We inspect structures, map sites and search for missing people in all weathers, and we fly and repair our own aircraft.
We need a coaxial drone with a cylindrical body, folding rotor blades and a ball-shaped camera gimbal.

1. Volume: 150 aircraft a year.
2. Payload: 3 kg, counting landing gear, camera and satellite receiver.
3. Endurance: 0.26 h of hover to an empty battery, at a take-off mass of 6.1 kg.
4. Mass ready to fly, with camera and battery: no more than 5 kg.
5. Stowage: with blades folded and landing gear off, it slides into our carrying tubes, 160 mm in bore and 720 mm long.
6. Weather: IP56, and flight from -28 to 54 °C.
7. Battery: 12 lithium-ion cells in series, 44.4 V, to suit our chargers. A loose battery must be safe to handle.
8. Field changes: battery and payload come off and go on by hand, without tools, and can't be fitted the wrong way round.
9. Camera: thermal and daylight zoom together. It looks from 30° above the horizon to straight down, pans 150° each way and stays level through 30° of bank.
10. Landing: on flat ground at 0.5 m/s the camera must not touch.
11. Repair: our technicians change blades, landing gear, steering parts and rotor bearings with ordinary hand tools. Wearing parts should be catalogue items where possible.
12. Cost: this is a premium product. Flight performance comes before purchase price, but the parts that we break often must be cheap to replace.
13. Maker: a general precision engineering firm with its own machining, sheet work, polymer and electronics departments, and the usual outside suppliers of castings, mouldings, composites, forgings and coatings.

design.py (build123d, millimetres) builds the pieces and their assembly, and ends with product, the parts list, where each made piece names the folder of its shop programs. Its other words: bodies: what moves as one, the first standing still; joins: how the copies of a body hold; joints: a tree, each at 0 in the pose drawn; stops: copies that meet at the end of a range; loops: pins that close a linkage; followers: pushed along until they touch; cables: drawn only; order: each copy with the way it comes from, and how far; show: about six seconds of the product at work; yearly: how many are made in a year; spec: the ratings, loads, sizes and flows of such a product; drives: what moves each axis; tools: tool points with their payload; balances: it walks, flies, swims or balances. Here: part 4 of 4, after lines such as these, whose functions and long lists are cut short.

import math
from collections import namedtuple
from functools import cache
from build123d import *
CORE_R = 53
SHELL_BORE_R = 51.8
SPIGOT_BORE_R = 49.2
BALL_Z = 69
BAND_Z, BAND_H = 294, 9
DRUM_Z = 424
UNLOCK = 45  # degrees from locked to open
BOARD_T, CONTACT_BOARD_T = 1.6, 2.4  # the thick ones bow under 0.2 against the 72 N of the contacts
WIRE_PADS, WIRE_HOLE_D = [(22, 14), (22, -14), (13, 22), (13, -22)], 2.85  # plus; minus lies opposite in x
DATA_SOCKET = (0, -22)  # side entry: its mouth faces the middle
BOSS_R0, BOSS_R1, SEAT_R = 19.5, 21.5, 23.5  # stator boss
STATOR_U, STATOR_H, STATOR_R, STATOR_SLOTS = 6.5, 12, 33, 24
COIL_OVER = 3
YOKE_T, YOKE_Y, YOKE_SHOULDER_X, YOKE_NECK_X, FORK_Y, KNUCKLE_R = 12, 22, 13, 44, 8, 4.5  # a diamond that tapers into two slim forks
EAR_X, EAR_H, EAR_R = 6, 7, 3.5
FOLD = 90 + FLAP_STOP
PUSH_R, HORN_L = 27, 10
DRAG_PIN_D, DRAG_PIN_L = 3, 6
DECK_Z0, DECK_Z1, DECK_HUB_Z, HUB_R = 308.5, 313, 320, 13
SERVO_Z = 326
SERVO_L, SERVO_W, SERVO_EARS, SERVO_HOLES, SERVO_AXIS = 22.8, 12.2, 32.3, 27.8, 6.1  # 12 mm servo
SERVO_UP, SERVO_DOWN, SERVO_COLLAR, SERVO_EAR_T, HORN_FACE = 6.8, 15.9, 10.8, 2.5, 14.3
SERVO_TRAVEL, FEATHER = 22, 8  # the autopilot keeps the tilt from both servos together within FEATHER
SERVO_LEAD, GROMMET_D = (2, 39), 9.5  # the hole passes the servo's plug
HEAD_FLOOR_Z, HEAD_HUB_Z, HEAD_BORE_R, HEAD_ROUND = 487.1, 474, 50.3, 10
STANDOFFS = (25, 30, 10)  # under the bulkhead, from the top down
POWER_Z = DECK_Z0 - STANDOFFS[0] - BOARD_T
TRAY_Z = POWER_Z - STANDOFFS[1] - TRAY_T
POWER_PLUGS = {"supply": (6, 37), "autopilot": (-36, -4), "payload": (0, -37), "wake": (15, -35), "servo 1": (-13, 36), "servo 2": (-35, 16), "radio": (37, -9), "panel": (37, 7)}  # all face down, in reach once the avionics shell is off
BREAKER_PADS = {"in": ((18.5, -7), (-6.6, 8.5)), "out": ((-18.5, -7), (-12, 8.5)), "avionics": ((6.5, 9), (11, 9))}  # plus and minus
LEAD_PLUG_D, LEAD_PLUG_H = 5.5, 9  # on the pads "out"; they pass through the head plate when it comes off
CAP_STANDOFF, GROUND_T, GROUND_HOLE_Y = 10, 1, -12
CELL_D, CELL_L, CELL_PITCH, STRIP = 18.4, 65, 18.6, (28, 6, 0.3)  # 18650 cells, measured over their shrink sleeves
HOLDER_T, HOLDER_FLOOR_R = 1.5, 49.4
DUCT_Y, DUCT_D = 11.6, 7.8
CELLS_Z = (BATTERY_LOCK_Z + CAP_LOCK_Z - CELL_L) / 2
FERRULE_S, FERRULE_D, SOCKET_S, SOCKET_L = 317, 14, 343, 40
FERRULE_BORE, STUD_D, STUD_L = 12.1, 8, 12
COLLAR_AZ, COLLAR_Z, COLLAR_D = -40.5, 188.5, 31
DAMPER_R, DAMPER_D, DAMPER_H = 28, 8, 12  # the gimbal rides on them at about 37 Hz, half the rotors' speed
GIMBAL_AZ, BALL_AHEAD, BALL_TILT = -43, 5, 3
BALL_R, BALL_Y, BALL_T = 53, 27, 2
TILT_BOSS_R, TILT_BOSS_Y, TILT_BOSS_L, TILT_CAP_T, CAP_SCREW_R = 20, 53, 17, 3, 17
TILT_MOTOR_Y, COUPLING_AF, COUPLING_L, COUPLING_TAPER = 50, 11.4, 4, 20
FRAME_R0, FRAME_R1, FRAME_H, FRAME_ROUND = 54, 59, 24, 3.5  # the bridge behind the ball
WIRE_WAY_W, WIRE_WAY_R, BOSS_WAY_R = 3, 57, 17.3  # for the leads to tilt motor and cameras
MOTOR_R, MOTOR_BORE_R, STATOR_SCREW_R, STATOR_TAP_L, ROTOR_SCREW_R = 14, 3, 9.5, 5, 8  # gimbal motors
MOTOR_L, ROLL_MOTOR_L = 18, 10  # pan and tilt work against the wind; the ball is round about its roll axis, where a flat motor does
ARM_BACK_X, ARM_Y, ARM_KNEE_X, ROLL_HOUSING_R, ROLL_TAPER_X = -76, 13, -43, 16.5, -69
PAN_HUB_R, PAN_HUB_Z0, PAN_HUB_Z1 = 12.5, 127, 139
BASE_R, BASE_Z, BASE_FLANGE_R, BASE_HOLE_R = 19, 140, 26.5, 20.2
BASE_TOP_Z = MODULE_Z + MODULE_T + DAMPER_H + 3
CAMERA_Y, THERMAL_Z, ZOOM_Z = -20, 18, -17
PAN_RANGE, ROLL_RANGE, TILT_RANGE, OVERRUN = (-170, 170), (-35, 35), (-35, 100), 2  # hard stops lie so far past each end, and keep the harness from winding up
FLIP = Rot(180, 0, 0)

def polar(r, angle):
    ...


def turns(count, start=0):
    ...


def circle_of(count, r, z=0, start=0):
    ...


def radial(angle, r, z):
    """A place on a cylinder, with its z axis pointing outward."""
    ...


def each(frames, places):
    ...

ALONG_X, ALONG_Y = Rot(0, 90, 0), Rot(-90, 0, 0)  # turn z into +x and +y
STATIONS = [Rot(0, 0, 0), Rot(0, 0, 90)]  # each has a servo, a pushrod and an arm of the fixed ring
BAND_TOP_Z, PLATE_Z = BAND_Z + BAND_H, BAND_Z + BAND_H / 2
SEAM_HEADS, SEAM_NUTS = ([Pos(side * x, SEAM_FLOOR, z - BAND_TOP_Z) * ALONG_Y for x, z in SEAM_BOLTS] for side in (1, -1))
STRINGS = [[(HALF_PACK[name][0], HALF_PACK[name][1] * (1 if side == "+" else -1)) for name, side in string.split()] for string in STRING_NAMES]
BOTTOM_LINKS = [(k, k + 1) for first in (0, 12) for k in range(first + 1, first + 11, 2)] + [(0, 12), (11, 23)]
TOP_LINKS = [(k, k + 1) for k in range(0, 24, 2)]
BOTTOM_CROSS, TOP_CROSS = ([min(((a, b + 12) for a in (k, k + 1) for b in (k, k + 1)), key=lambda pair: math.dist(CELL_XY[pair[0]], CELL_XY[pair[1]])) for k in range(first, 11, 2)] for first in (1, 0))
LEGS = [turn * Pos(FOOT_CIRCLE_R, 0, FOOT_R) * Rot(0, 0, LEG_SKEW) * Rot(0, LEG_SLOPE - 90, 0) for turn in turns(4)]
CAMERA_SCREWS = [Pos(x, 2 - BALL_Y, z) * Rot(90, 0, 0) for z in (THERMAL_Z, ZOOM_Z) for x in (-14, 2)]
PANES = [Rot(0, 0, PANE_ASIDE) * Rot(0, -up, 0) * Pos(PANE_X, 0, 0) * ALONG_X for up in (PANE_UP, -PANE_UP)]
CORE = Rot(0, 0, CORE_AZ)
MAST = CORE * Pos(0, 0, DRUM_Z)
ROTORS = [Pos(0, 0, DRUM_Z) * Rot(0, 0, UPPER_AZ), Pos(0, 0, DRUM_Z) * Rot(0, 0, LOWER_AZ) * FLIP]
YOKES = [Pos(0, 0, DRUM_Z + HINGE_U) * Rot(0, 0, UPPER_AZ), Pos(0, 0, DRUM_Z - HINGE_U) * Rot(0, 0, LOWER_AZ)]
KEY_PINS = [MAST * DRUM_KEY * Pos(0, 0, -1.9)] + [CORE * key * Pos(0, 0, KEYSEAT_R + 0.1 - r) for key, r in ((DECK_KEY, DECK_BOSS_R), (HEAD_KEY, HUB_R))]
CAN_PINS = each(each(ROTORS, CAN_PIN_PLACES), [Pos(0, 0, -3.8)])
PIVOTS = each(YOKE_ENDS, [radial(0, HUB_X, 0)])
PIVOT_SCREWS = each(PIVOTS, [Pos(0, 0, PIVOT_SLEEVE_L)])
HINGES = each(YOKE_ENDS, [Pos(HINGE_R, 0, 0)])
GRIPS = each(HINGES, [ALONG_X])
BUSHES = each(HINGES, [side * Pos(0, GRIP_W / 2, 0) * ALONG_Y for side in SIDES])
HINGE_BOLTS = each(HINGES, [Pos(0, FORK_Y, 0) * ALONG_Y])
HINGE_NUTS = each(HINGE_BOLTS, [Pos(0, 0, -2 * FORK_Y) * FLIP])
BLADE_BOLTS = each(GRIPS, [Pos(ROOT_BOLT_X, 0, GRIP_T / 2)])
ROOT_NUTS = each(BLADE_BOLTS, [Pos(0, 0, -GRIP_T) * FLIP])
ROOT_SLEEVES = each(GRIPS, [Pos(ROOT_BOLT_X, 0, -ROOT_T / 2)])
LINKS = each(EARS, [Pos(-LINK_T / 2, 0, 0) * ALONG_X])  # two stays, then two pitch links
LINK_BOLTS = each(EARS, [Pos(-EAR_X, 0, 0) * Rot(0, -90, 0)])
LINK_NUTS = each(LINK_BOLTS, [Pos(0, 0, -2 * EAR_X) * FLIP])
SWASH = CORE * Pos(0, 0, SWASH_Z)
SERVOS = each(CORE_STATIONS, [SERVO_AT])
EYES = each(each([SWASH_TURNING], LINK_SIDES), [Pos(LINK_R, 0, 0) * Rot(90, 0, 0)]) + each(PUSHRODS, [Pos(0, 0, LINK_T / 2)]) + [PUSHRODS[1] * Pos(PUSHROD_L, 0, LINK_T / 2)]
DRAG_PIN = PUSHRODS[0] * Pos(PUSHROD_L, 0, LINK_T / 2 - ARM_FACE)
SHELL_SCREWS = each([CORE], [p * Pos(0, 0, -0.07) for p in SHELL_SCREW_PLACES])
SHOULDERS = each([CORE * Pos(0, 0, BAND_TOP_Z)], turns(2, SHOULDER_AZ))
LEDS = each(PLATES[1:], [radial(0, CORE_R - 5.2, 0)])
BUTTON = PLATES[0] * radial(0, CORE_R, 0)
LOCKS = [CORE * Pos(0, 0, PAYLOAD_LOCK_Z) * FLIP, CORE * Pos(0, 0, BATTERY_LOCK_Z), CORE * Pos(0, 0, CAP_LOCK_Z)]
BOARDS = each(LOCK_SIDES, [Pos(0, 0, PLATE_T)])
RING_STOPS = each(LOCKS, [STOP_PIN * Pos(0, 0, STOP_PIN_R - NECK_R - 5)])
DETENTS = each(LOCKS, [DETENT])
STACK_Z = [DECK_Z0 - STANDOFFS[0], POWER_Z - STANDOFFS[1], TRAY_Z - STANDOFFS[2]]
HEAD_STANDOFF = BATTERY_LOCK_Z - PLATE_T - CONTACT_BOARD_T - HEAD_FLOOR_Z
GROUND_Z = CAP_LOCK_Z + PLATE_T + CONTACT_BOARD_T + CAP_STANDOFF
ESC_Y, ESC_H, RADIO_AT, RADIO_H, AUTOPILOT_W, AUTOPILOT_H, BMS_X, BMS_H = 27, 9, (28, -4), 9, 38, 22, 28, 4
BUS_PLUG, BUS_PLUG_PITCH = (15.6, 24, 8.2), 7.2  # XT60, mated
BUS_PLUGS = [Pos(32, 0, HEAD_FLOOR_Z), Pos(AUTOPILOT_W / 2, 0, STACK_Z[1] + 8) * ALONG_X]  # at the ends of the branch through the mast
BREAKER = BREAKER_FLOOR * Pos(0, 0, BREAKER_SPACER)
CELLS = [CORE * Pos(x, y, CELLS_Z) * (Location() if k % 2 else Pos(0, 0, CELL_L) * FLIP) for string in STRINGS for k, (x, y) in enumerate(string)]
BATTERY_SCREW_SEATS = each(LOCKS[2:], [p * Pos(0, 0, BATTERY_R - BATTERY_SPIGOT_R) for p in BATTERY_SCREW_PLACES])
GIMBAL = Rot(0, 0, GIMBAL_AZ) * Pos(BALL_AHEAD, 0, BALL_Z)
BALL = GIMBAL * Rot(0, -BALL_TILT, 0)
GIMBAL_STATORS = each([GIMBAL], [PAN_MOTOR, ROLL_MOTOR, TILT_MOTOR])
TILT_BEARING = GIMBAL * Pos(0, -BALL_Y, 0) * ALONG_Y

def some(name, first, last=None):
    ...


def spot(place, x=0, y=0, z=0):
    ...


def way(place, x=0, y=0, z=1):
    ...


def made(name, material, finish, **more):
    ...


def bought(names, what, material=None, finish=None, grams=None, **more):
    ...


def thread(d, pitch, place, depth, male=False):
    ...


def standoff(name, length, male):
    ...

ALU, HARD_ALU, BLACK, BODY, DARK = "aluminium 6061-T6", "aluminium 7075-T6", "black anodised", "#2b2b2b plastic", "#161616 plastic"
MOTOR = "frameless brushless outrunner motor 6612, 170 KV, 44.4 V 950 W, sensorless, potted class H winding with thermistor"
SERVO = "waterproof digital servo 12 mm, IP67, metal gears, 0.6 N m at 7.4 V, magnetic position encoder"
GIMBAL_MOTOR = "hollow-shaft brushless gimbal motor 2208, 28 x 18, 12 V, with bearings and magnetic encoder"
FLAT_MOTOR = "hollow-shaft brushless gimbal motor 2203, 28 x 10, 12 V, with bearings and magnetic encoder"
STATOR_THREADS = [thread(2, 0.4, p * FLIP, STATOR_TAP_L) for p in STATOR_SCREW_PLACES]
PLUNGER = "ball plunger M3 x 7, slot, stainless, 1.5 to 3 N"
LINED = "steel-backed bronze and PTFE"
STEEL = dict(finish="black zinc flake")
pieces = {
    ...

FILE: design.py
    **made("Leg ferrule", HARD_ALU, BLACK, threads=[thread(8, 1.25, Pos(0, 0, SOCKET_S + STUD_L), STUD_L - 2, True)]),
    **made("Gimbal base", "PA12", DARK), **made("Pan arm", "PA12", DARK), **made("Gimbal yoke", "PA12", "#1c1c1c plastic"), **made("Tilt motor cap", "PA12", "#1c1c1c plastic"),
    **made("Tilt coupling", "PA12", DARK), **made("Camera ball", "PA12", "#1c1c1c plastic"), **made("Ball lid", "PA12", DARK),
    **made("Wire guard", "PA12", DARK), **made("Breaker board", "FR4", "green"),

    **bought("Motor stator", MOTOR, "laminated silicon steel", "steel", 96), **bought("Motor winding", MOTOR, "copper", "copper", 76),
    **bought("Motor magnet ring", MOTOR, "steel ring with neodymium magnets", "nickel", 77),
    **bought("Rotor bearing inner, Rotor bearing outer", "BEARING 6804"), **bought("Tilt bearing inner, Tilt bearing outer", "BEARING 684"),
    **bought("Feathering bush", "flanged composite bush 6 x 8 x 8, flange 12", "mild steel strip with sintered bronze and PTFE lining", "tin-plated steel", 1.79), **bought("Link bush", "composite bush 3 x 4.5 x 4", LINED, "steel", 0.27),
    **bought("Pivot sleeve", "hardened and ground spacer sleeve 4 x 6 x 10, stainless", "stainless steel", "stainless steel", 1.2),
    **bought("Root sleeve", "spacer sleeve 3.1 x 6 x 4, stainless", "stainless steel", "stainless steel", 0.65),
    **bought("Swash bearing inner, Swash bearing outer", "thin section ball bearing 6807, 35 x 47 x 7, non-contact seals, stainless, 11,000 rpm", "stainless steel", "stainless steel", 14),
    **bought("Shaft snap ring", "flat wire snap ring clip for a shaft of 35, 1.5 x 1.2, stainless", "stainless spring steel", "stainless steel", 1.5, flexible=True),
    **bought("Bore snap ring", "flat wire snap ring clip for a bore of 47, 1.5 x 1.2, stainless", "stainless spring steel", "stainless steel", 2, flexible=True),
    **bought("Retaining snap ring", "flat wire snap ring clip for a bore of 98, 1.7 x 1.2, stainless, with silicone grease", "stainless spring steel", "stainless steel", 4.8, flexible=True),
    **bought("Link bearing ball, Link bearing race", "spherical plain bearing 2 x 8, wide ball, lined, stainless", "stainless steel", "stainless steel", 0.8),
    **bought("Hinge bush", "flanged composite bush 4 x 5.5 x 5, flange 9", LINED, "steel", 0.6),
    **bought("Hinge bolt", "shoulder screw 4 x 16, M3, hardened and ground, stainless", "stainless steel", "blackened stainless steel", 2.7, threads=[thread(3, 0.5, Pos(0, 0, -2 * FORK_Y), 5, True)]),
    **bought("Drag link bolt", "shoulder screw 3 x 6, M2, stainless", "stainless steel", "stainless steel", 0.7, threads=[thread(2, 0.4, Pos(0, 0, -DRAG_PIN_L), 3, True)]),
    **bought("Drag link spacer", "spacer ring 3 x 6 x 1.4, acetal", "acetal (POM)", "white plastic", 0.05), **bought("Drag link shim", "shim ring 3 x 6 x 0.5, PTFE", "PTFE", "white plastic", 0.03),
    **bought("Link bolt", "shoulder screw 3 x 12, M2, hardened and ground, stainless", "stainless steel", "blackened stainless steel", 1, threads=[thread(2, 0.4, Pos(0, 0, -2 * EAR_X), 3, True)]),
    **bought("Swash shim", "laminated shim ring 20 x 23, twenty layers of 0.05, peeled to fit, stainless", "stainless steel", "stainless steel", 0.4),
    **bought("Bearing shim", "laminated shim ring 29.5 x 31.9, ten layers of 0.05, peeled to fit, stainless", "stainless steel", "stainless steel", 0.2),
    **bought("Mast nut", "hex lock nut M20x1, 24 across flats, 4 high, thread lock", "stainless steel", "stainless steel", 5.8, threads=[thread(20, 1, FLIP, 4)]),
    **bought("Servo case", SERVO, "aluminium", "black paint", 19), **bought("Servo output", SERVO, "steel and aluminium", "aluminium", 1.5, threads=[thread(2, 0.4, Pos(-HORN_L, 0, HORN_FACE), 3)]),
    **bought("Gimbal motor stator", GIMBAL_MOTOR, "aluminium and copper", "black paint", 24, threads=STATOR_THREADS),
    **bought("Gimbal motor bell", GIMBAL_MOTOR, "aluminium and magnets", "black paint", 16, threads=[thread(2, 0.4, p, 3.5) for p in circle_of(3, ROTOR_SCREW_R, MOTOR_L)]),
    **bought("Roll motor stator", FLAT_MOTOR, "aluminium and copper", "black paint", 15, threads=STATOR_THREADS),
    **bought("Roll motor bell", FLAT_MOTOR, "aluminium and magnets", "black paint", 11, threads=[thread(2, 0.4, p, 3.5) for p in circle_of(3, ROTOR_SCREW_R, ROLL_MOTOR_L)]),
    **bought("Thermal camera", "thermal camera core 640 x 512 with lens, 5 V 1 W", "aluminium", "dark grey paint", 75, threads=[thread(2, 0.4, p * Pos(0, 0, -5), 4) for p in CAMERA_SCREWS[:2]]),
    **bought("Zoom camera", "zoom camera block 1080p with inertial sensor, 12 V 3 W", "aluminium", "dark grey paint", 95, threads=[thread(2, 0.4, p * Pos(0, 0, -5), 4) for p in CAMERA_SCREWS[2:]]),
    **bought("Thermal window", "coated germanium window, oval 42.6 x 31.6 x 2", "germanium", "#77787a plastic", 10.6), **bought("Zoom window", "coated glass window, oval 42.6 x 31.6 x 2", "glass", "#0a0a0c plastic", 5),
    **bought("Gimbal controller", "three-axis gimbal controller board 12 V, on adhesive pad", "FR4", "green", 9),
    **bought("Motor controller", "brushless speed controller 12S 50 V 60 A with keyed plugs, thermistor input and telemetry, on thermal adhesive pad", "FR4 and aluminium", "aluminium", 27),
    **bought("Bus plug", "keyed two-pole power plug and socket XT60, on adhesive pad", "PA6 and brass", "yellow plastic", 6.7),
    **bought("Lead plug", "single-pole bullet plug and socket 3.5, short, upright on a board, sleeved, 40 A", "brass and PA6", "black plastic", 1),
    **bought("Gap pad", "self-adhesive soft thermal gap pad 24 x 12 x 3.5, insulating, 3 W/m K", "silicone", "grey rubber", 2.5), **bought("Breaker spacer", "spacer sleeve 2.7 x 5 x 3, aluminium", "aluminium", "aluminium", 0.1),
    **bought("Autopilot", "autopilot module 5 V 2.5 W with three inertial sensors, compass and two barometers, on damping foam tape", "aluminium", "orange paint", 35),
    **bought("Radio module", "2.4 GHz video and control radio module 12 V 5 W, on thermal adhesive pad", "aluminium", "aluminium", 20),
    **bought("Radio antenna", "self-adhesive flexible antenna 2.4 GHz", "polyimide", "black plastic", 1),
    **bought("Satellite receiver", "RTK GNSS receiver 5 V with patch antenna and compass, on adhesive pad", "FR4 and ceramic", "#c9b99b plastic", 48),
    **bought("Management board", "battery management board BMS 12S 60 A with protection, fuse, output switch, pre-charge, latching wake input, CAN and thermistor, 40 A continuous", "FR4", "green", 18),
    **bought("Cell", "lithium-ion cell 18650, 3.7 V 3 Ah, 30 A, 13 milliohm, 18.4 over its shrink sleeve", "steel can in a sleeve", "#2f8f5b plastic", 46),
    **bought("Nickel strip", "nickel cell strip 28 x 6 x 0.3", "nickel", "nickel", 0.45),
    **bought("Spring contact block", "spring contact connector, 120 gold-plated pins, 2.54 mm pitch, 2 A a pin, stroke 1.5, 0.6 N a pin at its working height of 5", "PPS and brass", "gold", 8),
    **bought("Detent body", PLUNGER, "stainless steel", "stainless steel", 0.3, threads=[thread(3, 0.5, Location(), 7, True)]), **bought("Detent ball", PLUNGER, "hardened steel", "steel", 0.02),
    **bought("Arming button", "sealed push button switch 5 mm, momentary, 50 mA", "stainless steel", "stainless steel", 1.2), **bought("Status LED", "LED 3"),
    **bought("Membrane vent", "screw-in membrane vent M5, IP67", "PA6", "black plastic", 0.4, threads=[thread(5, 0.8, Location(), 4, True)]),
    **bought("Grommet", "split sealing rubber grommet for a cable of 1.8, hole 9.5, panel 4.5", "rubber EPDM", "black rubber", 0.6),
    **bought("Cable seal", "split rubber cable seal 6 x 5, for two leads of 1", "rubber CR", "black rubber", 0.15),
    **bought("Pack vent", "self-adhesive membrane vent 10 x 12, IP67, bursts at 0.3 bar", "membrane on a polyester backing", "black plastic", 0.05),
    **bought("Ball vent", "self-adhesive membrane vent 10, IP67", "membrane on a polyester backing", "black plastic", 0.05),
    **bought("Damper", "rubber buffer 8 x 12, M3 female both ends, 30 Shore A", "silicone", "black rubber", 1.5, threads=[thread(3, 0.5, p, 4) for p in (Pos(0, 0, DAMPER_H), FLIP)]),
    **bought("Leg tube", "roll-wrapped high-modulus carbon fibre tube 12 x 10, cut to 334", "carbon fibre", "#1b1b1b plastic", 18),
    **bought("Head O-ring", "ORING 98x1.5", "silicone", "black rubber"), **bought("Shell O-ring", "ORING 101x1.5", "silicone", "black rubber"), **bought("Pack O-ring", "ORING 103.5x1", "silicone", "black rubber"),
    **bought("Face gasket", "self-adhesive foam gasket ring 88 x 92 x 2.4, closed cells, soft: 70 kPa at 30 %", "silicone foam", "black rubber", 0.4),
    **bought("Board gasket", "self-adhesive foam gasket ring 60.6 x 64.6 x 1.6, closed cells, soft: 70 kPa at 30 %", "silicone foam", "black rubber", 0.2),
    **bought("Mast O-ring", "ORING 20x1", "silicone", "black rubber"), **bought("Leg O-ring", "ORING 6x1.5", "silicone", "black rubber"),
    **bought("Foam seal", "self-adhesive foam gasket ring 40.4 x 46.4 x 5, closed cells", "EPDM foam", "black rubber", 0.3),
    **bought("Tilt pivot screw", "dog point set screw ISO 4028 M6 x 16, stainless, with nylon patch", "stainless steel", "blackened stainless steel", 2.6, threads=[thread(6, 1, Pos(0, 0, 13), 13, True)]),
    **standoff("Deck standoff", STANDOFFS[0], True), **standoff("Tray standoff", STANDOFFS[1], True), **standoff("Socket standoff", STANDOFFS[2], True),
    **standoff("Head standoff", HEAD_STANDOFF, False), **standoff("Cap standoff", CAP_STANDOFF, False), **bought("Insert", "INSERT M3x4"), **bought("Tilt insert", "INSERT M6x8"),
    # Every screw in metal goes in with thread lock, which also seals the tapped holes of the dry bays; next to polycarbonate, silicone sealant takes its place.
    **bought("Key pin", "ISO2338 3x4"), **bought("Stop pin, Drive pin", "ISO2338 2x5"), **bought("Tilt stop pin", "ISO2338 3x26"),
    **bought("Clocking pin", "ISO2338 4x10"), **bought("Guide pin", "ISO2338 3x10"), **bought("Hinge nut", "ISO10511 M3", **STEEL), **bought("Link nut, Seam nut", "ISO10511 M2", **STEEL),
    **bought("Hub screw", "ISO10642 M3x8", **STEEL), **bought("Head screw, Lock screw", "ISO10642 M3x10", **STEEL),
    **bought("Cover screw", "ISO4762 M2.5x20", **STEEL), **bought("Pivot screw", "ISO4762 M4x16", **STEEL),
    **bought("Root bolt", "ISO7380 M3x10", **STEEL), **bought("Root nut", "ISO4035 M3", **STEEL),
    **bought("Stay screw, Camera screw, Seam bolt, Tilt motor screw", "ISO4762 M2x8", **STEEL),
    **bought("Swash screw", "ISO4762 M2x12", **STEEL), **bought("Horn screw", "ISO4762 M2x10", **STEEL),
    **bought("Servo screw, Gimbal motor screw, Coupling screw", "ISO4762 M2x6", **STEEL),
    **bought("Bracket screw, Breaker screw", "ISO7380 M2.5x8", **STEEL), **bought("Shell screw", "ISO7380 M2.5x5", **STEEL), **bought("Pack screw", "ISO7380 M2.5x4", **STEEL), **bought("Plane screw", "ISO7380 M3x5"),
    **bought("Damper screw", "ISO7380 M3x6", **STEEL), **bought("Gimbal cover screw", "TAPPING 2.2x6.5", **STEEL),
}

BLADES = some("Upper rotor blade", 1, 2) + some("Lower rotor blade", 1, 2)
ROTOR_YOKES = ["Upper rotor yoke-1", "Lower rotor yoke-1"]
SOCKETS = some("Socket plate", 1, 2) + ["Battery socket-1"]
LOCK_PLATES = [plate for k, socket in enumerate(SOCKETS, 1) for plate in (socket, f"Plug plate-{k}")]
LOCK_NAMES = ["payload lock", "battery lock", "cap lock"]


def rotor_copies(k):
    return [f"Rotor bell-{k}", f"Motor magnet ring-{k}", f"Outer spacer-{k}", f"Bearing shim-{k}", f"Rotor hub-{k}", *some("Hub screw", 4 * k - 3, 4 * k),
            *(copy for name in ("Rotor bearing outer", "Drive pin", "Pivot sleeve", "Pivot screw") for copy in some(name, 2 * k - 1, 2 * k))]


def yoke_copies(k):
    return [ROTOR_YOKES[k - 1], *(copy for name in ("Feathering bush", "Hinge bolt", "Hinge nut", "Link bolt", "Link nut") for copy in some(name, 2 * k - 1, 2 * k))]


bodies = {
    "frame": [],
    "upper rotor": rotor_copies(1) + yoke_copies(1) + some("Pitch stay", 1, 2) + some("Stay screw", 1, 2),
    "lower rotor": rotor_copies(2),
    "feathering yoke": yoke_copies(2),
    **{f"blade {k}": [f"Blade grip-{k}", BLADES[k - 1], f"Root sleeve-{k}", f"Root bolt-{k}", f"Root nut-{k}", *some("Hinge bush", 2 * k - 1, 2 * k)] for k in range(1, 5)},
    **{f"pitch link {k}": [f"Pitch link-{k}", f"Link bush-{k}", f"Link bearing race-{k}"] for k in (1, 2)},
    "swashplate": ["Swash fixed ring-1", "Swash bearing inner-1", "Shaft snap ring-1", *some("Ball seat", 1, 2), *some("Link bearing ball", 3, 4), *some("Swash screw", 3, 4)],
    "swash ring": ["Swash turning ring-1", "Swash bearing outer-1", "Bore snap ring-1", *some("Link bearing ball", 1, 2), *some("Swash screw", 1, 2)],
    "horn 1": ["Servo output-1", "Drag link bolt-1", "Drag link spacer-1", "Drag link shim-1"],
    "horn 2": ["Servo output-2", "Link bearing ball-5", "Horn screw-1"],
    "drag link": ["Drag link-1", "Link bearing race-3"],
    "pushrod": ["Pushrod-1", *some("Link bearing race", 4, 5)],
    "pan arm": ["Pan arm-1", "Gimbal motor bell-1", "Roll motor stator-1", *some("Gimbal motor screw", 4, 9)],
    "gimbal yoke": ["Gimbal yoke-1", "Roll motor bell-1", "Gimbal motor stator-2", "Tilt motor cap-1", "Tilt insert-1", "Tilt pivot screw-1", "Tilt bearing inner-1", "Tilt stop pin-1",
                    *some("Gimbal motor screw", 10, 12), *some("Tilt motor screw", 1, 3), *some("Gimbal cover screw", 1, 3)],
    "camera": ["Camera ball-1", "Ball lid-1", "Gimbal motor bell-2", "Tilt coupling-1", "Tilt bearing outer-1", "Thermal camera-1", "Zoom camera-1", "Thermal window-1", "Zoom window-1",
               "Cable seal-1", "Ball vent-1", *some("Coupling screw", 1, 3), *some("Gimbal cover screw", 4, 7), *some("Camera screw", 1, 4)],
    **{f"{name} ring": [f"Lock ring-{k}", f"Retaining snap ring-{k}"] for k, name in enumerate(LOCK_NAMES, 1)},
    **{f"{name} detent": [f"Detent ball-{k}"] for k, name in enumerate(LOCK_NAMES, 1)},
}


def joined(how, firsts, seconds):
    """Each of the first copies with one of the second ones, which share them evenly and in order."""
    return [[a, seconds[k * len(seconds) // len(firsts)], how] for k, a in enumerate(firsts)]


joins = [
    *joined("press", some("Key pin", 1, 3), ["Mast-1", "Bulkhead-1", "Head plate-1"]),
    *joined("glue", ["Wire guard-1"] * 2, ["Mast-1", "Motor drum-1"]),  # and potted round the wires
    *joined("glue", some("Motor stator", 1, 2), ["Motor drum-1"]), *joined("press", some("Motor magnet ring", 1, 2), some("Rotor bell", 1, 2)), *joined("press", some("Drive pin", 1, 4), some("Rotor bell", 1, 2)),
    *joined("press", some("Rotor bearing outer", 1, 4), some("Rotor bell", 1, 2)), *joined("press", some("Feathering bush", 1, 4), ROTOR_YOKES),
    *joined("press", some("Link bush", 1, 2), some("Pitch link", 1, 2)), *joined("press", some("Root sleeve", 1, 4), BLADES), *joined("press", some("Hinge bush", 1, 8), some("Blade grip", 1, 4)),
    *joined("glue", some("Ball seat", 1, 2) + ["Swash bearing inner-1"], ["Swash fixed ring-1"]), ["Swash bearing outer-1", "Swash turning ring-1", "glue"],
    ["Shaft snap ring-1", "Swash fixed ring-1", "snap"], ["Bore snap ring-1", "Swash turning ring-1", "snap"], *joined("snap", some("Retaining snap ring", 1, 3), some("Lock ring", 1, 3)),
    *joined("press", some("Link bearing race", 1, 5), some("Pitch link", 1, 2) + ["Drag link-1", "Pushrod-1", "Pushrod-1"]),
    *joined("glue", some("Light plate", 1, 3) + some("Status LED", 1, 3) + ["Switch plate-1", "Arming button-1", "Radio module-1"], ["Bulkhead-1"]),
    ["Radio antenna-1", "Avionics shell-1", "glue"], ["Autopilot-1", "Autopilot tray-1", "glue"], *joined("glue", some("Motor controller", 1, 2) + ["Gap pad-1"], ["Head plate-1"]),
    *joined("glue", some("Head screw", 1, 4), ["Head plate-1"]), *joined("glue", some("Lock screw", 1, 24), LOCK_PLATES), *joined("glue", some("Pack screw", 1, 6), ["Battery shell-1"]),  # their heads are bedded in sealant
    *joined("glue", some("Root nut", 1, 4), some("Root bolt", 1, 4)),  # thread lock; the bolts work in shear, and a taller nut would graze the drum's cover
    *joined("glue", some("Breaker screw", 1, 2), ["Head plate-1"]),  # thread sealant shuts their holes in the floor
    *[join for name in ("Stop pin", "Clocking pin", "Guide pin") for join in joined("press", some(name, 1, 3), SOCKETS)], *joined("glue", some("Face gasket", 1, 3), SOCKETS),
    *joined("glue", some("Board gasket", 1, 6), LOCK_PLATES), *joined("glue", some("Bus plug", 1, 2), ["Head plate-1", "Autopilot-1"]),
    *joined("solder", some("Spring contact block", 1, 3), [f"Interface board-{k}" for k in (1, 3, 5)]), *joined("solder", some("Lead plug", 1, 2), ["Breaker board-1"]),
    *joined("press", some("Insert", 1, 12), ["Leg module-1", *some("Cell holder", 1, 2)]), ["Tilt insert-1", "Gimbal yoke-1", "press"],  # knurled inserts, melted in
    ["Battery shell-1", "Plug plate-2", "glue"], ["Pack vent-1", "Battery shell-1", "glue"], *joined("glue", some("Pack bumper", 1, 2), ["Battery shell-1"]), ["Management board-1", "Cell holder-1", "glue"],
    *[[f"Nickel strip-{k}", f"Cell-{cell + 1}", "weld"] for k, pair in enumerate(BOTTOM_LINKS + TOP_LINKS, 1) for cell in pair],
    *[[f"Nickel strip-{k}", f"Nickel strip-{first + n}", "weld"] for start, first, crosses, links in ((25, 1, BOTTOM_CROSS, BOTTOM_LINKS), (30, 13, TOP_CROSS, TOP_LINKS))
      for k, cross in enumerate(crosses, start) for n, link in enumerate(links) if set(cross) & set(link)],
    *[[cell, holder, "glue"] for holder in some("Cell holder", 1, 2) for cell in some("Cell", 1, len(CELLS))],  # with silicone, after welding
    ["Receiver cap-1", "Plug plate-3", "glue"], ["Satellite receiver-1", "Ground plane-1", "glue"],
    *joined("glue", some("Leg socket", 1, 4) + some("Leg collar", 1, 4), ["Leg module-1"]), *joined("glue", some("Leg tube", 1, 4), some("Leg ferrule", 1, 4)),
    *joined("press", some("Foot", 1, 4), some("Leg tube", 1, 4)), ["Gimbal controller-1", "Gimbal base-1", "glue"],
    ["Foam seal-1", "Leg module-1", "glue"], ["Tilt bearing outer-1", "Ball lid-1", "glue"],
    *joined("glue", ["Thermal window-1", "Zoom window-1", "Ball lid-1"], ["Camera ball-1"]),  # bedded in sealant
    ["Ball vent-1", "Ball lid-1", "glue"], ["Cable seal-1", "Tilt coupling-1", "glue"], ["Tilt stop pin-1", "Gimbal yoke-1", "glue"],
]


def joint(name, on, moves, place, axis=(0, 0, 1), kind="hinge", **more):
    return {"name": name, "type": kind, "on": on, "moves": moves, "at": spot(place), "axis": way(place, *axis), **more}


BLADES_OUT = {f"fold {k}": 90 for k in range(1, 5)}

joints = [
    joint("upper rotor", "frame", "upper rotor", YOKES[0], after=BLADES_OUT),
    joint("lower rotor", "frame", "lower rotor", YOKES[1], after=BLADES_OUT),
    joint("feather", "lower rotor", "feathering yoke", YOKES[1], (1, 0, 0), range=[-FEATHER, FEATHER], after=BLADES_OUT),
    *[joint(f"fold {k}", "upper rotor" if k < 3 else "feathering yoke", f"blade {k}", HINGES[k - 1], (0, -1, 0), range=[0, FOLD], holds_by="load") for k in range(1, 5)],
    *[joint(f"pitch link {k}", "feathering yoke", f"pitch link {k}", LINKS[k + 1], range=[-12, 12]) for k in (1, 2)],
    joint("swash", "frame", "swashplate", SWASH, kind="ball", range={"tilt": [-FEATHER, FEATHER], "lean": [-FEATHER, FEATHER], "turn": [-5, 5]}, after=BLADES_OUT),
    joint("swash ring", "swashplate", "swash ring", SWASH, after=BLADES_OUT),
    *[joint(f"servo {k}", "frame", f"horn {k}", SERVOS[k - 1], range=[-SERVO_TRAVEL, SERVO_TRAVEL], after=BLADES_OUT) for k in (1, 2)],
    joint("drag link", "horn 1", "drag link", DRAG_PIN, range=[-30, 30]),
    joint("pushrod", "horn 2", "pushrod", EYES[4], kind="ball", range={"tilt": [-10, 10], "lean": [-10, 10], "turn": [-30, 30]}),
    joint("pan", "frame", "pan arm", GIMBAL * Pos(-BALL_AHEAD, 0, PAN_HUB_Z1 - BALL_Z), range=list(PAN_RANGE)),
    joint("roll", "pan arm", "gimbal yoke", GIMBAL * Pos(-FRAME_R1, 0, 0), (1, 0, 0), range=list(ROLL_RANGE)),
    joint("tilt", "gimbal yoke", "camera", GIMBAL, (0, 1, 0), range=list(TILT_RANGE)),
    *[joint(name, "frame", f"{name} ring", LOCKS[k - 1], range=[0, UNLOCK], holds_by=[f"Detent ball-{k}", f"Lock ring-{k}"]) for k, name in enumerate(LOCK_NAMES, 1)],
    *[joint(f"{name} detent", "frame", f"{name} detent", DETENTS[k], kind="slide", range=[-0.4, 0]) for k, name in enumerate(LOCK_NAMES)],
]
loops = [
    {"between": [link, ring], "type": "ball", "at": spot(eye), "axis": way(eye)}
    for link, ring, eye in zip(("pitch link 1", "pitch link 2", "drag link", "pushrod"), ("swash ring", "swash ring", "swashplate", "swashplate"), EYES)
]
stops = [
    *[{"joint": f"fold {k}", "at": FOLD, "between": [f"Blade grip-{k}", ROTOR_YOKES[(k - 1) // 2]]} for k in range(1, 5)],
    *[{"joint": name, "at": at, "between": [f"Lock ring-{k}", f"Stop pin-{k}"]} for k, name in enumerate(LOCK_NAMES, 1) for at in (0, UNLOCK)],
]

# ---------------------------------------------------------------- order of assembly
ABOVE, BELOW = Location(), FLIP


def put(copies, place=ABOVE, travel=40, **more):
    """The copies come in along the z axis of the place."""
    return {"put": copies.split(", ") if isinstance(copies, str) else copies, "from": way(place), "travel": travel, **more}


def singly(name, places, first=1, travel=20):
    return [put(f"{name}-{k}", place, travel) for k, place in enumerate(places, first)]


def group(name, base, *steps):
    return {"group": name, "steps": [{"put": base.split(", ")}, *steps]}


def bearing(name, k):
    return f"{name} inner-{k}, {name} outer-{k}"


def eye(k):
    return put(f"Link bearing race-{k}, Link bearing ball-{k}", EYES[k - 1], 10)


def rotor_steps(k):
    out, ends = ROTORS[k - 1], (2 * k - 1, 2 * k)
    stays = [put(some("Pitch stay", 1, 2)), put(some("Stay screw", 1, 2), BELOW)] if k == 1 else []
    return [
        put(f"Motor stator-{k}, Motor winding-{k}", out, 140),
        group(f"bell {k}", f"Rotor bell-{k}", put(f"Motor magnet ring-{k}", out * FLIP), *singly("Drive pin", CAN_PINS[ends[0] - 1:ends[1]], ends[0]), put(bearing("Rotor bearing", ends[0]), out),
              put(f"Outer spacer-{k}, Inner spacer-{k}", out), put(bearing("Rotor bearing", ends[1]), out)),
        put(f"@bell {k}", out, 140), put(f"Drum cover-{k}", out, 140), put(some("Cover screw", 4 * k - 3, 4 * k), out), put(f"Bearing shim-{k}", out, 140),
        *([group("upper hub", "Rotor hub-1", *stays), put("@upper hub", out, 140)] if stays else [put("Rotor hub-2", out, 140)]), put(some("Hub screw", 4 * k - 3, 4 * k), out),
        group(f"yoke {k}", ROTOR_YOKES[k - 1], *[put(f"Feathering bush-{n}", PIVOTS[n - 1] * FLIP, 10) for n in ends]),
        put(f"@yoke {k}", out, 140), *singly("Pivot sleeve", PIVOTS[ends[0] - 1:ends[1]], ends[0], 60), *singly("Pivot screw", PIVOT_SCREWS[ends[0] - 1:ends[1]], ends[0], 60),
    ]


def link_steps(first):
    return [*singly("Link bolt", LINK_BOLTS[first - 1:first + 1], first, 16), *singly("Link nut", LINK_NUTS[first - 1:first + 1], first, 6)]


def socket_steps(k):
    lock = LOCKS[k - 1]
    return [group(f"socket {k}", SOCKETS[k - 1], put(f"Stop pin-{k}", RING_STOPS[k - 1], 20), put(f"Detent body-{k}, Detent ball-{k}", DETENTS[k - 1], 15), put(f"Clocking pin-{k}, Guide pin-{k}", lock),
                  put(f"Face gasket-{k}", lock), put(f"Board gasket-{2 * k - 1}", lock * FLIP), put(f"Retaining snap ring-{k}", lock, 15), put(f"Shell O-ring-{k}" if k < 3 else "Pack O-ring-1", lock * FLIP, 10)),
            put(f"Interface board-{2 * k - 1}", lock), put(f"Spring contact block-{k}", lock), put(f"@socket {k}", lock), put(some("Lock screw", 8 * k - 7, 8 * k - 4), lock)]


def plug_steps(k):
    face = LOCKS[k - 1] * FLIP
    seals = [put(f"Board gasket-{2 * k}", LOCKS[k - 1])] + [put("Shell O-ring-4", LOCKS[0], 10)] * (k == 1)
    return [group(f"plug {k}", f"Plug plate-{k}", *seals), put(f"Interface board-{2 * k}", face), put(f"@plug {k}", face), put(some("Lock screw", 8 * k - 3, 8 * k), face)]


def ring_step(k):
    return put(f"Lock ring-{k}", LOCKS[k - 1] * FLIP, 20, turn={"at": spot(LOCKS[k - 1]), "axis": way(LOCKS[k - 1]), "angle": UNLOCK})


def lock_on(name, k):
    """The first time, the ring comes with the module and clicks onto its snap ring; from then on it stays with the socket."""
    return put(f"@{name}", LOCKS[k - 1], 30)


def servo_group(k, *on_the_horn):
    steps = [f"Servo case-{k}, Servo output-{k}", some("Servo screw", 2 * k - 1, 2 * k), *on_the_horn]
    return group(f"servo {k}", f"Servo bracket-{k}", *[put(copies, SERVOS[k - 1]) for copies in steps])


order = [
    *[group(f"pitch link {k}", f"Pitch link-{k}", put(f"Link bush-{k}", LINKS[k + 1], 10), eye(k)) for k in (1, 2)],
    group("swash ring", "Swash turning ring-1", put(bearing("Swash bearing", 1), BELOW), put("Bore snap ring-1", BELOW)),
    group("swashplate", "Swash fixed ring-1", put("Ball seat-1"), put("Swash sleeve-1", travel=90), put("Ball seat-2", travel=60), put("@swash ring", travel=60), put("Shaft snap ring-1", travel=60),
          *[step for k in (1, 2) for step in (put(f"@pitch link {k}"), put(f"Swash screw-{k}", EYES[k - 1], 20))]),
    group("drag link", "Drag link-1", eye(3)), servo_group(1, "Drag link spacer-1", "@drag link", "Drag link shim-1", "Drag link bolt-1"),
    group("pushrod", "Pushrod-1", eye(4), eye(5)), servo_group(2, "@pushrod", "Horn screw-1"),
    group("cyclic unit", "Bulkhead-1", put("Key pin-2", KEY_PINS[1], 10), put(some("Grommet", 1, 2)), put("Membrane vent-1"), *singly("Status LED", [p * FLIP for p in LEDS], travel=8),
          put("Arming button-1", BUTTON), put("Switch plate-1", BUTTON), *singly("Light plate", LEDS),
          *[step for k in (1, 2) for step in (put(f"@servo {k}"), put(some("Bracket screw", 2 * k - 1, 2 * k)))], put("Shell O-ring-3", BELOW, 10)),
    group("battery shell", "Battery shell-1", put("Pack vent-1", travel=60), put("Pack bumper-1", BELOW), put("Pack bumper-2")),
    # the strips are welded through the holders' windows, before the management board covers some of them
    group("battery", "Cell holder-1", put(some("Insert", 5, 8), BELOW), put(some("Nickel strip", 25, 29)), put(some("Nickel strip", 1, 12)), *singly("Cell", [ABOVE] * len(CELLS), travel=70),
          put(some("Nickel strip", 13, 24)), put(some("Nickel strip", 30, 35)), put("Cell holder-2"), put("Management board-1", BELOW), put(some("Insert", 9, 12)), *socket_steps(3),
          put("@battery shell", BELOW, 100), *plug_steps(2), *singly("Pack screw", BATTERY_SCREW_SEATS), ring_step(2)),
    group("cap", "Ground plane-1", put(some("Cap standoff", 1, 4), BELOW), put(some("Plane screw", 1, 4)), put("Satellite receiver-1"), *plug_steps(3), put("Receiver cap-1"), ring_step(3)),
    group("lid", "Ball lid-1", put("Ball vent-1", BALL * ALONG_Y), put("Thermal camera-1, Zoom camera-1", BALL * ALONG_Y), put(some("Camera screw", 1, 4), TILT_BEARING * FLIP), put(bearing("Tilt bearing", 1), TILT_BEARING * FLIP)),
    group("ball", "Camera ball-1", put("Thermal window-1", BALL * PANES[0]), put("Zoom window-1", BALL * PANES[1]), put("@lid", TILT_BEARING * FLIP, 60), put(some("Gimbal cover screw", 4, 7), TILT_BEARING * FLIP)),
    group("tilt drive", "Gimbal motor stator-2, Gimbal motor bell-2", put("Tilt coupling-1", GIMBAL_STATORS[2]), put(some("Coupling screw", 1, 3), GIMBAL_STATORS[2]), put("Cable seal-1", GIMBAL_STATORS[2]),
          put("Tilt motor cap-1", TILT_BEARING), put(some("Tilt motor screw", 1, 3), TILT_BEARING)),
    group("gimbal yoke", "Gimbal yoke-1", put("Tilt insert-1", TILT_BEARING, 20)),
    group("gimbal base", "Gimbal base-1", put("Gimbal motor stator-1, Gimbal motor bell-1", BELOW), put(some("Gimbal motor screw", 1, 3))),
    group("payload module", "Leg module-1", put(some("Insert", 1, 4)), put("Foam seal-1", travel=90), *[put(f"Leg collar-{k}", turn * radial(COLLAR_AZ, 0, 0), 10) for k, turn in enumerate(turns(4), 1)],
          *singly("Leg socket", [leg * FLIP for leg in LEGS], travel=50), put(some("Damper", 1, 4), travel=90), put(some("Damper screw", 1, 4), BELOW), put("@gimbal base", travel=110),
          put(some("Damper screw", 5, 8), travel=80), put("Gimbal controller-1", travel=80), put("Pan arm-1", BELOW), put(some("Gimbal motor screw", 4, 6), BELOW),
          put("Roll motor stator-1, Roll motor bell-1", GIMBAL_STATORS[1], 20), put(some("Gimbal motor screw", 7, 9), GIMBAL_STATORS[1] * FLIP), put("@gimbal yoke", GIMBAL_STATORS[1], 30),
          put(some("Gimbal motor screw", 10, 12), GIMBAL_STATORS[1]), put("@ball", GIMBAL_STATORS[1], 120), put("Tilt stop pin-1", TILT_BEARING), put("@tilt drive", TILT_BEARING),
          put(some("Gimbal cover screw", 1, 3), TILT_BEARING), put("Tilt pivot screw-1", TILT_BEARING * FLIP), *plug_steps(1), ring_step(1)),
    *[group(f"sleeved blade {k}", BLADES[k - 1], put(f"Root sleeve-{k}", ROOT_SLEEVES[k - 1], 10)) for k in range(1, 5)],
    *[group(f"blade {k}", f"Blade grip-{k}", *singly("Hinge bush", BUSHES[2 * k - 2:2 * k], 2 * k - 1), put(f"@sleeved blade {k}", BELOW), put(f"Root bolt-{k}", BLADE_BOLTS[k - 1]),
            put(f"Root nut-{k}", ROOT_NUTS[k - 1], 10)) for k in range(1, 5)],
    *[group(f"leg {k}", f"Leg tube-{k}", put(f"Leg ferrule-{k}", leg), put(f"Leg O-ring-{k}", leg, 15), put(f"Foot-{k}", leg * FLIP)) for k, leg in enumerate(LEGS, 1)],
    {"put": ["Mast-1"]}, put("Key pin-1", KEY_PINS[0], 10), put("Motor drum-1", travel=100), {"put": ["Wire guard-1"], "path": [way(MAST, 4, 0, 0), [0, 0, 30]]},
    *rotor_steps(1), *link_steps(1), *rotor_steps(2), put("Swash shim-1", BELOW, 110), put("@swashplate", BELOW, 110), *link_steps(3),
    put("Mast O-ring-1", BELOW, 25), put("@cyclic unit", BELOW, 60), put("Mast nut-1", BELOW), *singly("Swash screw", EYES[2:4], 3), put("Mast sleeve-1", travel=60), put("Mast O-ring-2", travel=25),
    group("head", "Head plate-1", put("Key pin-3", KEY_PINS[2], 10), put(some("Head standoff", 1, 4)), put(some("Head screw", 1, 4), BELOW)), put("@head"), put("Mast nut-2", travel=60), put("Bus plug-1", travel=60),
    put("Gap pad-1", travel=60), put(some("Breaker spacer", 1, 2), travel=60), group("breaker", "Breaker board-1", put(some("Lead plug", 1, 2))), put("@breaker", travel=60), put(some("Breaker screw", 1, 2), travel=60),
    put(some("Motor controller", 1, 2), travel=60), group("upper shell", "Upper shell-1", put("Head O-ring-1", BELOW, 10)), put("@upper shell"), *socket_steps(2),
    put("Radio module-1", BELOW), put(some("Deck standoff", 1, 4), BELOW), put("Power board-1", BELOW), put(some("Tray standoff", 1, 4), BELOW),
    group("autopilot", "Autopilot tray-1", put("Autopilot-1"), put("Bus plug-2", CORE * BUS_PLUGS[1])), put("@autopilot", BELOW), put(some("Socket standoff", 1, 4), BELOW),
    group("avionics shell", "Avionics shell-1", put("Radio antenna-1", BELOW)), put("@avionics shell", BELOW, 70), *socket_steps(1),
    *[{"put": [f"Shoulder shell-{k}"], "path": [[0, 0, 1.5], way(half, 0, 60, 0)]} for k, half in enumerate(SHOULDERS, 1)], *singly("Shell screw", SHELL_SCREWS),
    *singly("Seam nut", each(SHOULDERS, SEAM_NUTS), travel=35), *singly("Seam bolt", each(SHOULDERS, SEAM_HEADS), travel=40),
    lock_on("battery", 2), lock_on("cap", 3), lock_on("payload module", 1), *[put(f"@leg {k}", leg * FLIP) for k, leg in enumerate(LEGS, 1)],
    *[step for k in range(1, 5) for step in (put(f"@blade {k}", GRIPS[k - 1], 30), put(f"Hinge bolt-{k}", HINGE_BOLTS[k - 1], 30), put(f"Hinge nut-{k}", HINGE_NUTS[k - 1], 10))],
]


# ---------------------------------------------------------------- cables
def cable(d, colour, frame, *corners, on=(), beside=0):
    """A run through its corners, each rounded to three of its diameters, or of the thicker wires beside it; "on" names the bodies that carry the corners, if they move."""
    points = [Vector(spot(frame, *corner)) for corner in corners]
    carriers = list(on) or ["frame"] * len(points)
    legs = [b - a for a, b in zip(points, points[1:])]
    through = [[carriers[0], list(points[0]), list(legs[0].normalized())]]
    for k, (a, b) in enumerate(zip(legs, legs[1:]), 1):
        back = min(3.2 * max(d, beside) * math.tan(math.radians(a.get_angle(b)) / 2), a.length * (0.95 if k == 1 else 0.48), b.length * (0.95 if k == len(legs) - 1 else 0.48))
        for leg, side in ((a, -1), (b, 1))[:2 if back > 0.01 else 1]:
            through.append([carriers[k], list(points[k] + leg.normalized() * back * side), list(leg.normalized())])
    return {"d": d, "finish": f"{colour} rubber", "through": through + [[carriers[-1], list(points[-1]), list(legs[-1].normalized())]]}


POLES = ((1, "red"), (-1, "black"))
PAD_X, PAD_Y = WIRE_PADS[0]
FEED_X, FEED_Y = WIRE_PADS[2]
SOCKET_Y, SOCKET_H = -DATA_SOCKET[1] - 3, 2.4  # where the leads leave a data socket, toward the middle
PHASE_D, BRANCH_D = 2.6, 3
LOW_Z, MODULE_BOARD_Z, HIGH_Z, PACK_Z0, PACK_Z1, CAP_BOARD_Z = (spot(board, z=CONTACT_BOARD_T)[2] for board in BOARDS)  # the inner faces of the interface boards
ESC_Z, POWER_TOP_Z, PILOT_Z, CROSSING_Z, RIM_R = HEAD_FLOOR_Z + ESC_H, POWER_Z + BOARD_T, STACK_Z[1] + 10, BAND_Z - 1, 47.5
PLUG = {name: (x, y, POWER_Z - 6) for name, (x, y) in POWER_PLUGS.items()}
UPPER_PLUG_X, UPPER_PLUG_Z = spot(BUS_PLUGS[0], z=BUS_PLUG[2] / 2)[::2]
LOWER_PLUG_X, LOWER_PLUG_Z = spot(BUS_PLUGS[1], z=BUS_PLUG[2] / 2)[::2]
PLUG_END = BUS_PLUG[1] / 2
BMS_Z = CELLS_Z - 2 * STRIP[2] - HOLDER_T - BMS_H
PAN_X, ARM_WAY_Z, ARM_WAY_X = -BALL_AHEAD, PAN_HUB_Z0 - BALL_Z + 6, ARM_BACK_X + 3.2
DOWN_THE_ARM = [(PAN_X, 0, BASE_TOP_Z - BALL_Z), (PAN_X, 0, BASE_Z - BALL_Z + 8), (PAN_X, 0, ARM_WAY_Z), (ARM_KNEE_X + 2.5, 0, ARM_WAY_Z), (ARM_WAY_X + 1, 0, 20)]
GROOVE_R, BEHIND_TILT_Y = WIRE_WAY_R - 1.5, (TILT_MOTOR_Y + TILT_BOSS_Y) / 2
ROUND_THE_YOKE = [(ARM_WAY_X, 0, 0), (-GROOVE_R, 0, 0), (*polar(GROOVE_R + 0.4, 165), 0), (*polar(GROOVE_R, 150), 0), (-38, 30.8, 0), (-BOSS_WAY_R, 30.8, 0), (-BOSS_WAY_R, BEHIND_TILT_Y, 0)]
TO_THE_TILT_MOTOR = ["frame"] * 2 + ["pan arm"] * 4 + ["gimbal yoke"] * 7


def off_the_breaker(name, pole, z):
    """From a wire pad, or from the plug on it, straight up to the height z."""
    x, y, top = spot(BREAKER, *BREAKER_PADS[name][pole < 0], BOARD_T + LEAD_PLUG_H * (name == "out"))
    return [(x, y, top), (x, y, z)]


def bus_branch(pole, colour):
    """One pole of the branch: to the upper plug, on to the breaker, down the mast to the lower plug, and on to the lower lock."""
    x, z, side = UPPER_PLUG_X - pole * BUS_PLUG_PITCH / 2, LOWER_PLUG_Z + pole * BUS_PLUG_PITCH / 2, 2.5 * pole
    over, under, back = HIGH_Z - 14 + 2 * pole, HIGH_Z - 21 + 1.6 * pole, 22 + pole
    return [cable(BRANCH_D, colour, CORE, *run) for run in (
        [(pole * FEED_X, -FEED_Y, HIGH_Z), (pole * FEED_X, -FEED_Y, over), (x, -20, over - 8), (x, -20, UPPER_PLUG_Z), (x, -PLUG_END, UPPER_PLUG_Z)],
        [(x, PLUG_END, UPPER_PLUG_Z), (x, 20, UPPER_PLUG_Z), (x, 20, under), *off_the_breaker("in", pole, under)[::-1]],
        [*off_the_breaker("out", pole, over), (1.8, -5.4 * pole, over), (1.8, -5.4 * pole, CROSSING_Z - 0.5), (RIM_R, -side, CROSSING_Z - 0.5), (RIM_R, -side, z), (40, -21, z), (LOWER_PLUG_X, -21, z), (LOWER_PLUG_X, -PLUG_END, z)],
        [(LOWER_PLUG_X, PLUG_END, z), (LOWER_PLUG_X, back, z), (pole * FEED_X, back, z), (pole * FEED_X, FEED_Y, LOW_Z)])]


def round_the_board(name, azimuth, aside=0):
    """Down past the rim of the power board, and up into a socket under it."""
    x, y, z = PLUG[name]
    return [(*polar(RIM_R - 1, azimuth), POWER_TOP_Z + 7), (*polar(RIM_R - 1, azimuth), POWER_Z - 15), (x + aside, y, POWER_Z - 15), (x + aside, y, z)]


def under_the_tray(x, side):
    """Down through the tray's notch, and round into the mouth of the lowest data socket."""
    return [(x + 11 * side, -SOCKET_Y - 7, TRAY_Z + 4), (x + 11 * side, -SOCKET_Y - 7, LOW_Z + 6), (x + 11 * side, 7 - SOCKET_Y, LOW_Z + 6), (x, 7 - SOCKET_Y, LOW_Z + SOCKET_H), (x, -SOCKET_Y, LOW_Z + SOCKET_H)]


# 44.4 V bus: twelve pairs of cells (6 Ah, 60 A) -> management board (fuse, switch, pre-charge; 40 A, 60 A peak) -> 36 + 36 spring contacts -> both motor controllers (60 A each).
#   Each controller drives its motor by three phase wires and reads its thermistor; these leads lie in the wire guard from the mast to the stators.
# 44.4 V branch: bus -> XT60 -> breaker board -> bullet plugs (plus has its pin on the board, minus on the lead, so they can't be swapped) -> a pair of 3.3 mm2 through the mast -> XT60 -> the lower lock, which feeds a payload or takes a second battery. The breaker cuts a payload off at 17 A,
#   within microseconds and long before the pack would trip; a lower battery's 33 A pass it backward. Ahead of it, a 5 A fuse and a thin pair of their own feed the power board.
# A loose pack is dead at both ends. Its management board watches the wake line, on which the power board has 47k and the button a short: locked on a core, a press pre-charges and latches it on.
#   From then on it heeds the line only while it gives less than 2 A and the autopilot doesn't report "armed": then a press of two seconds, or a line open for ten, switches it off.
#   Each lock has a wake line of its own, parted from the other by diodes; the pack's ends at its management board, and doesn't go on to the cap.
#   The pack sends cell voltages and temperature over CAN, and the autopilot lands at 70 C.
# The data cable through the mast brings both controllers their commands on the same CAN bus, and an enable line without which they don't start; running, they stop only on command.
# 12 V 2 A from the power board, behind a fuse of its own: radio, and through a further fuse and the lower lock the gimbal controller, which drives the three gimbal motors,
#   reads their encoders and feeds the cameras. The video pair comes back through the lower lock to the radio. The gimbal's leads are threaded with their contacts crimped, and get their housings after.
# 7.4 V 3 A from the power board: both servos, whose pulses come from the autopilot over the same board.
# 5 V 2 A from the power board: autopilot and status lights; behind a 0.5 A limiter the payload, and by the data cable through mast and battery the satellite receiver.
# The autopilot reads the button too, but not in flight. It stops the motors and drops the enable line on the remote's motor cut, on a press on the ground, or after landing on loss of link.
cables = [
    *[cable(2.6, colour, CORE, (x * PAD_X, y * PAD_Y, HIGH_Z), (x * PAD_X, y * PAD_Y, HIGH_Z - 9), (x * 17, y * ESC_Y, ESC_Z + 9), (x * 17, y * ESC_Y, ESC_Z)) for x, colour in POLES for y in (1, -1)],
    *[cable(PHASE_D, colour, CORE, (x + 4 * k, y * (ESC_Y - 5), ESC_Z + 2), (x + 4 * k, y * (ESC_Y - 5), ESC_Z + 14 - 3 * k * y), (x, PHASE_D * k, ESC_Z + 14 - 3 * k * y), (x, PHASE_D * k, DRUM_Z + PHASE_D * y / 2),
            (BOSS_R1 + 1.5, PHASE_D * k, DRUM_Z + PHASE_D * y / 2), (28, PHASE_D * k, DRUM_Z + y * (STATOR_U - COIL_OVER))) for x, y in ((-0.5, 1), (-3.1, -1)) for k, colour in ((-1, "yellow"), (0, "blue"), (1, "white"))],
    *[cable(1, "green", CORE, (-8, y * (ESC_Y - 5), ESC_Z + 2), (-8, y * (ESC_Y - 5), ESC_Z + 8), (-1.8, PHASE_D * y / 2, ESC_Z + 8), (-1.8, PHASE_D * y / 2, DRUM_Z), (BOSS_R1 + 5, PHASE_D * y / 2, DRUM_Z),
            (31, PHASE_D * y / 2, DRUM_Z + y * (STATOR_U - COIL_OVER + 0.5)), beside=PHASE_D) for y in (1, -1)],  # the thermistors' leads lie in the gaps between the phase wires
    *[run for pole, colour in POLES for run in bus_branch(pole, colour)],
    *[cable(1.4, colour, CORE, *off_the_breaker("avionics", x, ESC_Z + 4), (-2.6, 6.2 * x, ESC_Z + 4), (-2.6, 6.2 * x, CROSSING_Z + 2 * x), *round_the_board("supply", 81 - 2 * x, 1.25 * x)) for x, colour in POLES],
    cable(1, "yellow", CORE, (1.5, SOCKET_Y, HIGH_Z - SOCKET_H), (1.5, SOCKET_Y - 7, HIGH_Z - SOCKET_H), (-5, 4, HIGH_Z - 22), (-5, 4, CROSSING_Z - 2), *round_the_board("wake", -67)),  # wake line
    cable(2.4, "grey", CORE, (0, SOCKET_Y, HIGH_Z - SOCKET_H), (-5.8, 0, HIGH_Z - SOCKET_H), (-5.8, 0, CROSSING_Z), (-8, -RIM_R, CROSSING_Z), (-8, -RIM_R, PILOT_Z), (-8, -AUTOPILOT_W / 2, PILOT_Z)),
    *[cable(1.2, "white", CORE, (-3 * y, SOCKET_Y, HIGH_Z - SOCKET_H), (-3 * y, SOCKET_Y - 6, HIGH_Z - SOCKET_H), (-9, SOCKET_Y - 6, HIGH_Z - 9), (-13, y * ESC_Y, ESC_Z + 8), (-13, y * ESC_Y, ESC_Z)) for y in (1, -1)],
    cable(2.4, "grey", CORE, PLUG["autopilot"], (*PLUG["autopilot"][:2], PILOT_Z), (-AUTOPILOT_W / 2, PLUG["autopilot"][1], PILOT_Z)),
    cable(1.8, "orange", CORE, PLUG["payload"], (*PLUG["payload"][:2], PILOT_Z + 4), *under_the_tray(0, 1)),
    cable(1.8, "grey", CORE, (6, -AUTOPILOT_W / 2, PILOT_Z), (6, -SOCKET_Y - 7, PILOT_Z), *under_the_tray(3, 1)),
    *[cable(1.8, "orange", CORE, *[spot(station, *corner) for corner in ((PUSH_R - HORN_L - SERVO_AXIS, 30, SERVO_Z), (SERVO_LEAD[0] + 1, 34, SERVO_Z + 1), (*SERVO_LEAD, DECK_Z1 + 4), (*SERVO_LEAD, DECK_Z0 - 8))],
            *round_the_board(f"servo {k}", azimuth)) for k, (station, azimuth) in enumerate(zip(STATIONS, (92, 174)), 1)],
    cable(1.4, "blue", CORE, *under_the_tray(-3, -1)[::-1], (-13, -RIM_R + 1.5, PILOT_Z + 6), (-13, -RIM_R + 1.5, PLATE_Z + 1),
          (RADIO_AT[0] - 18, -19, DECK_Z0 - 4), (RADIO_AT[0] - 10, -19, DECK_Z0 - 4)),
    cable(1.8, "grey", CORE, (RADIO_AT[0] + 2, -14, DECK_Z0 - RADIO_H), (RADIO_AT[0] + 2, -14, POWER_TOP_Z + 7), *round_the_board("radio", -30)),
    cable(1.1, "black", CORE, (RADIO_AT[0] + 5, -16, DECK_Z0 - RADIO_H), (RADIO_AT[0] + 5, -16, CROSSING_Z - 1), (*polar(RIM_R - 1, -25), CROSSING_Z - 2), (*polar(RIM_R - 1, -25), POWER_Z + 4), (*polar(SHELL_BORE_R - 0.6, -25), POWER_Z)),
    *[cable(1.2, "green", CORE, (*polar(SPIGOT_BORE_R - 5.4, a), PLATE_Z), (*polar(32, a), PLATE_Z - 2), via + (PLATE_Z - 2.5,), *round_the_board("panel", 22 + a / 60))
      for a, via in ((90, (18, 18)), (180, (0, 17)), (270, (18, -14)))],
    cable(1.2, "green", CORE, (CORE_R - 10, 0, PLATE_Z), (CORE_R - 14, 0, PLATE_Z - 1), (CORE_R - 13, 8, PLATE_Z - 6), *round_the_board("panel", 21)),
    *[cable(3.6, colour, CORE, (x, y, CELLS_Z - STRIP[2]), (x, y, BMS_Z + 1.5), (end, 26, BMS_Z + 1.5), (end, 20, BMS_Z + 1.5)) for (x, y), end, (_, colour) in zip((STRINGS[1][0], STRINGS[1][-1]), (20.5, 16), POLES)],
    cable(3.6, "red", CORE, (PAD_X, PAD_Y, BMS_Z), (PAD_X, PAD_Y, PACK_Z0)),
    cable(3.6, "black", CORE, (BMS_X - 15, 3, BMS_Z + 2), (-10, 3, BMS_Z), (-PAD_X, PAD_Y, PACK_Z0 + 1.8)),
    cable(1.4, "grey", CORE, (3, -SOCKET_Y, PACK_Z0 + SOCKET_H), (3, -14.5, PACK_Z0 + SOCKET_H + 1), (8, -15, BMS_Z + 2), (BMS_X - 15, -15, BMS_Z + 2)),  # wake line and CAN
    # flat cable to the thermistor and the 11 balance taps; its branches to the strips are left out
    cable(1.6, "white", CORE, (BMS_X - 15, DUCT_Y, BMS_Z + 1.2), (2.2, DUCT_Y, BMS_Z - 1), (2.2, DUCT_Y, CELLS_Z + 15), (4.2, 14.8, CELLS_Z + CELL_L / 2)),
    *[cable(2.6, colour, CORE, (x * PAD_X, -PAD_Y, PACK_Z0 + 1.4), (x * 1.5, -DUCT_Y, PACK_Z0 + 1.4), (x * 1.5, -DUCT_Y, PACK_Z1 - 1.4), (x * PAD_X, -PAD_Y, PACK_Z1 - 1.4)) for x, colour in POLES],
    cable(1.8, "grey", CORE, (0, -SOCKET_Y, PACK_Z0 + SOCKET_H), (-7, -DUCT_Y, PACK_Z0 + SOCKET_H + 2), (-1.5, DUCT_Y, PACK_Z0 + SOCKET_H), (-1.5, DUCT_Y, PACK_Z1 - SOCKET_H), (0, SOCKET_Y, PACK_Z1 - SOCKET_H)),
    cable(1.8, "grey", CORE, (0, -SOCKET_Y, CAP_BOARD_Z + SOCKET_H), (0, GROUND_HOLE_Y, CAP_BOARD_Z + SOCKET_H), (0, GROUND_HOLE_Y, GROUND_Z + GROUND_T)),
    *[cable(2, colour, CORE, (x, SOCKET_Y, MODULE_BOARD_Z - SOCKET_H), (x, 11, MODULE_BOARD_Z - SOCKET_H), (x, 11, BASE_TOP_Z + 3)) for x, colour in ((-2, "orange"), (2, "grey"))],
    *[run for side, colour in ((1, "black"), (-1, "grey")) for run in (  # phases and encoder of each gimbal motor
        cable(1, colour, GIMBAL * Pos(0, 1.1 * side, 0), (PAN_X + 8, 0, BASE_TOP_Z - BALL_Z), (PAN_X + 1.7, 0, PAN_HUB_Z1 + MOTOR_L - BALL_Z + 6), (PAN_X + 1.7, 0, PAN_HUB_Z1 + MOTOR_L - BALL_Z - 0.5)),
        cable(1, colour, GIMBAL * Pos(0, 1.7 * side, 0), *DOWN_THE_ARM, (ARM_WAY_X, 0, 12), (-FRAME_R1 - ROLL_MOTOR_L, 0, 5), on=["frame"] * 2 + ["pan arm"] * 5),
        cable(1, colour, GIMBAL * Pos(0, 0.55 * side, 0.55), *DOWN_THE_ARM, *ROUND_THE_YOKE, (-6, TILT_MOTOR_Y + 0.5, 0), on=TO_THE_TILT_MOTOR))],
    *[cable(1, "black", GIMBAL * Pos(0, z / 18, -0.55), *DOWN_THE_ARM, *ROUND_THE_YOKE, (0, BEHIND_TILT_Y, 0), (0, BALL_Y - 7, 0), (0, 14, z), (0, CAMERA_Y + side, z),
            on=TO_THE_TILT_MOTOR + ["camera"] * 3) for z, side in ((10, 26), (-10, 28))],
]

product = {
    "name": "Coaxial cylindrical drone (UAV) with folding rotor blades and a ball gimbal",
    "yearly": 150,
    "pieces": pieces,
    "bodies": bodies,
    "joins": joins,
    "joints": joints,
    "loops": loops,
    "stops": stops,
    "followers": [{"joint": f"{name} detent", "between": [f"Detent ball-{k}", f"Lock ring-{k}"], "toward": 1} for k, name in enumerate(LOCK_NAMES, 1)],
    "drives": [
        *[{"joint": f"{name} rotor", "by": [f"Motor stator-{k}", f"Motor magnet ring-{k}"], "rated": 1.6, "peak": 3, "speed": 5600 * 6} for k, name in ((1, "upper"), (2, "lower"))],
        *[{"joint": f"servo {k}", "by": [f"Servo case-{k}", f"Servo output-{k}"], "rated": 0.2, "peak": 0.6, "speed": 750} for k in (1, 2)],
        *[{"joint": name, "by": [f"Gimbal motor stator-{k}", f"Gimbal motor bell-{k}"], "rated": 0.035, "peak": 0.07, "speed": 100} for k, name in enumerate(("pan", "tilt"), 1)],
        {"joint": "roll", "by": ["Roll motor stator-1", "Roll motor bell-1"], "rated": 0.02, "peak": 0.04, "speed": 100},
    ],
    "tools": [{"on": "Socket plate-1", "at": spot(LOCKS[0]), "payload_kg": 3}],  # the rating includes legs, gimbal and cap
    "balances": True,
    "cables": cables,
    "order": order,
    "show": [
        {"move": BLADES_OUT, "seconds": 1},
        *[{"move": {"upper rotor": 360 * k, "lower rotor": -360 * k, **dict(zip(("servo 1", "servo 2", "pan", "roll", "tilt"), angles))}, "seconds": 1.4, "steady": True}
          for k, angles in enumerate([(0, 0, 60, 0, 45), (15, 0, -70, 20, 45), (0, -15, -70, -20, 90), (0, 0, 0, 0, 0)], 1)],
    ],
    # Power and run time are estimates at the full 6.1 kg. There the shafts take 840 W, and with motors, controllers and avionics 1,010 W: the pack's 266 Wh last 0.26 h to empty,
    # or 14 minutes with a tenth in reserve. As drawn it hovers at 3,900 rpm on 690 W, for 21 minutes with that reserve.
    # IP56 is the rating of the aircraft; the rotors' and the gimbal's motors are potted and drain, the bays, the pack and the ball are sealed.
    "spec": {"grams": 4180, "volts": 44.4, "watts": 1000, "ip": 56, "run_hours": 0.26, "use": "outdoor", "celsius": [-28, 54], "rpm": 5600},
}
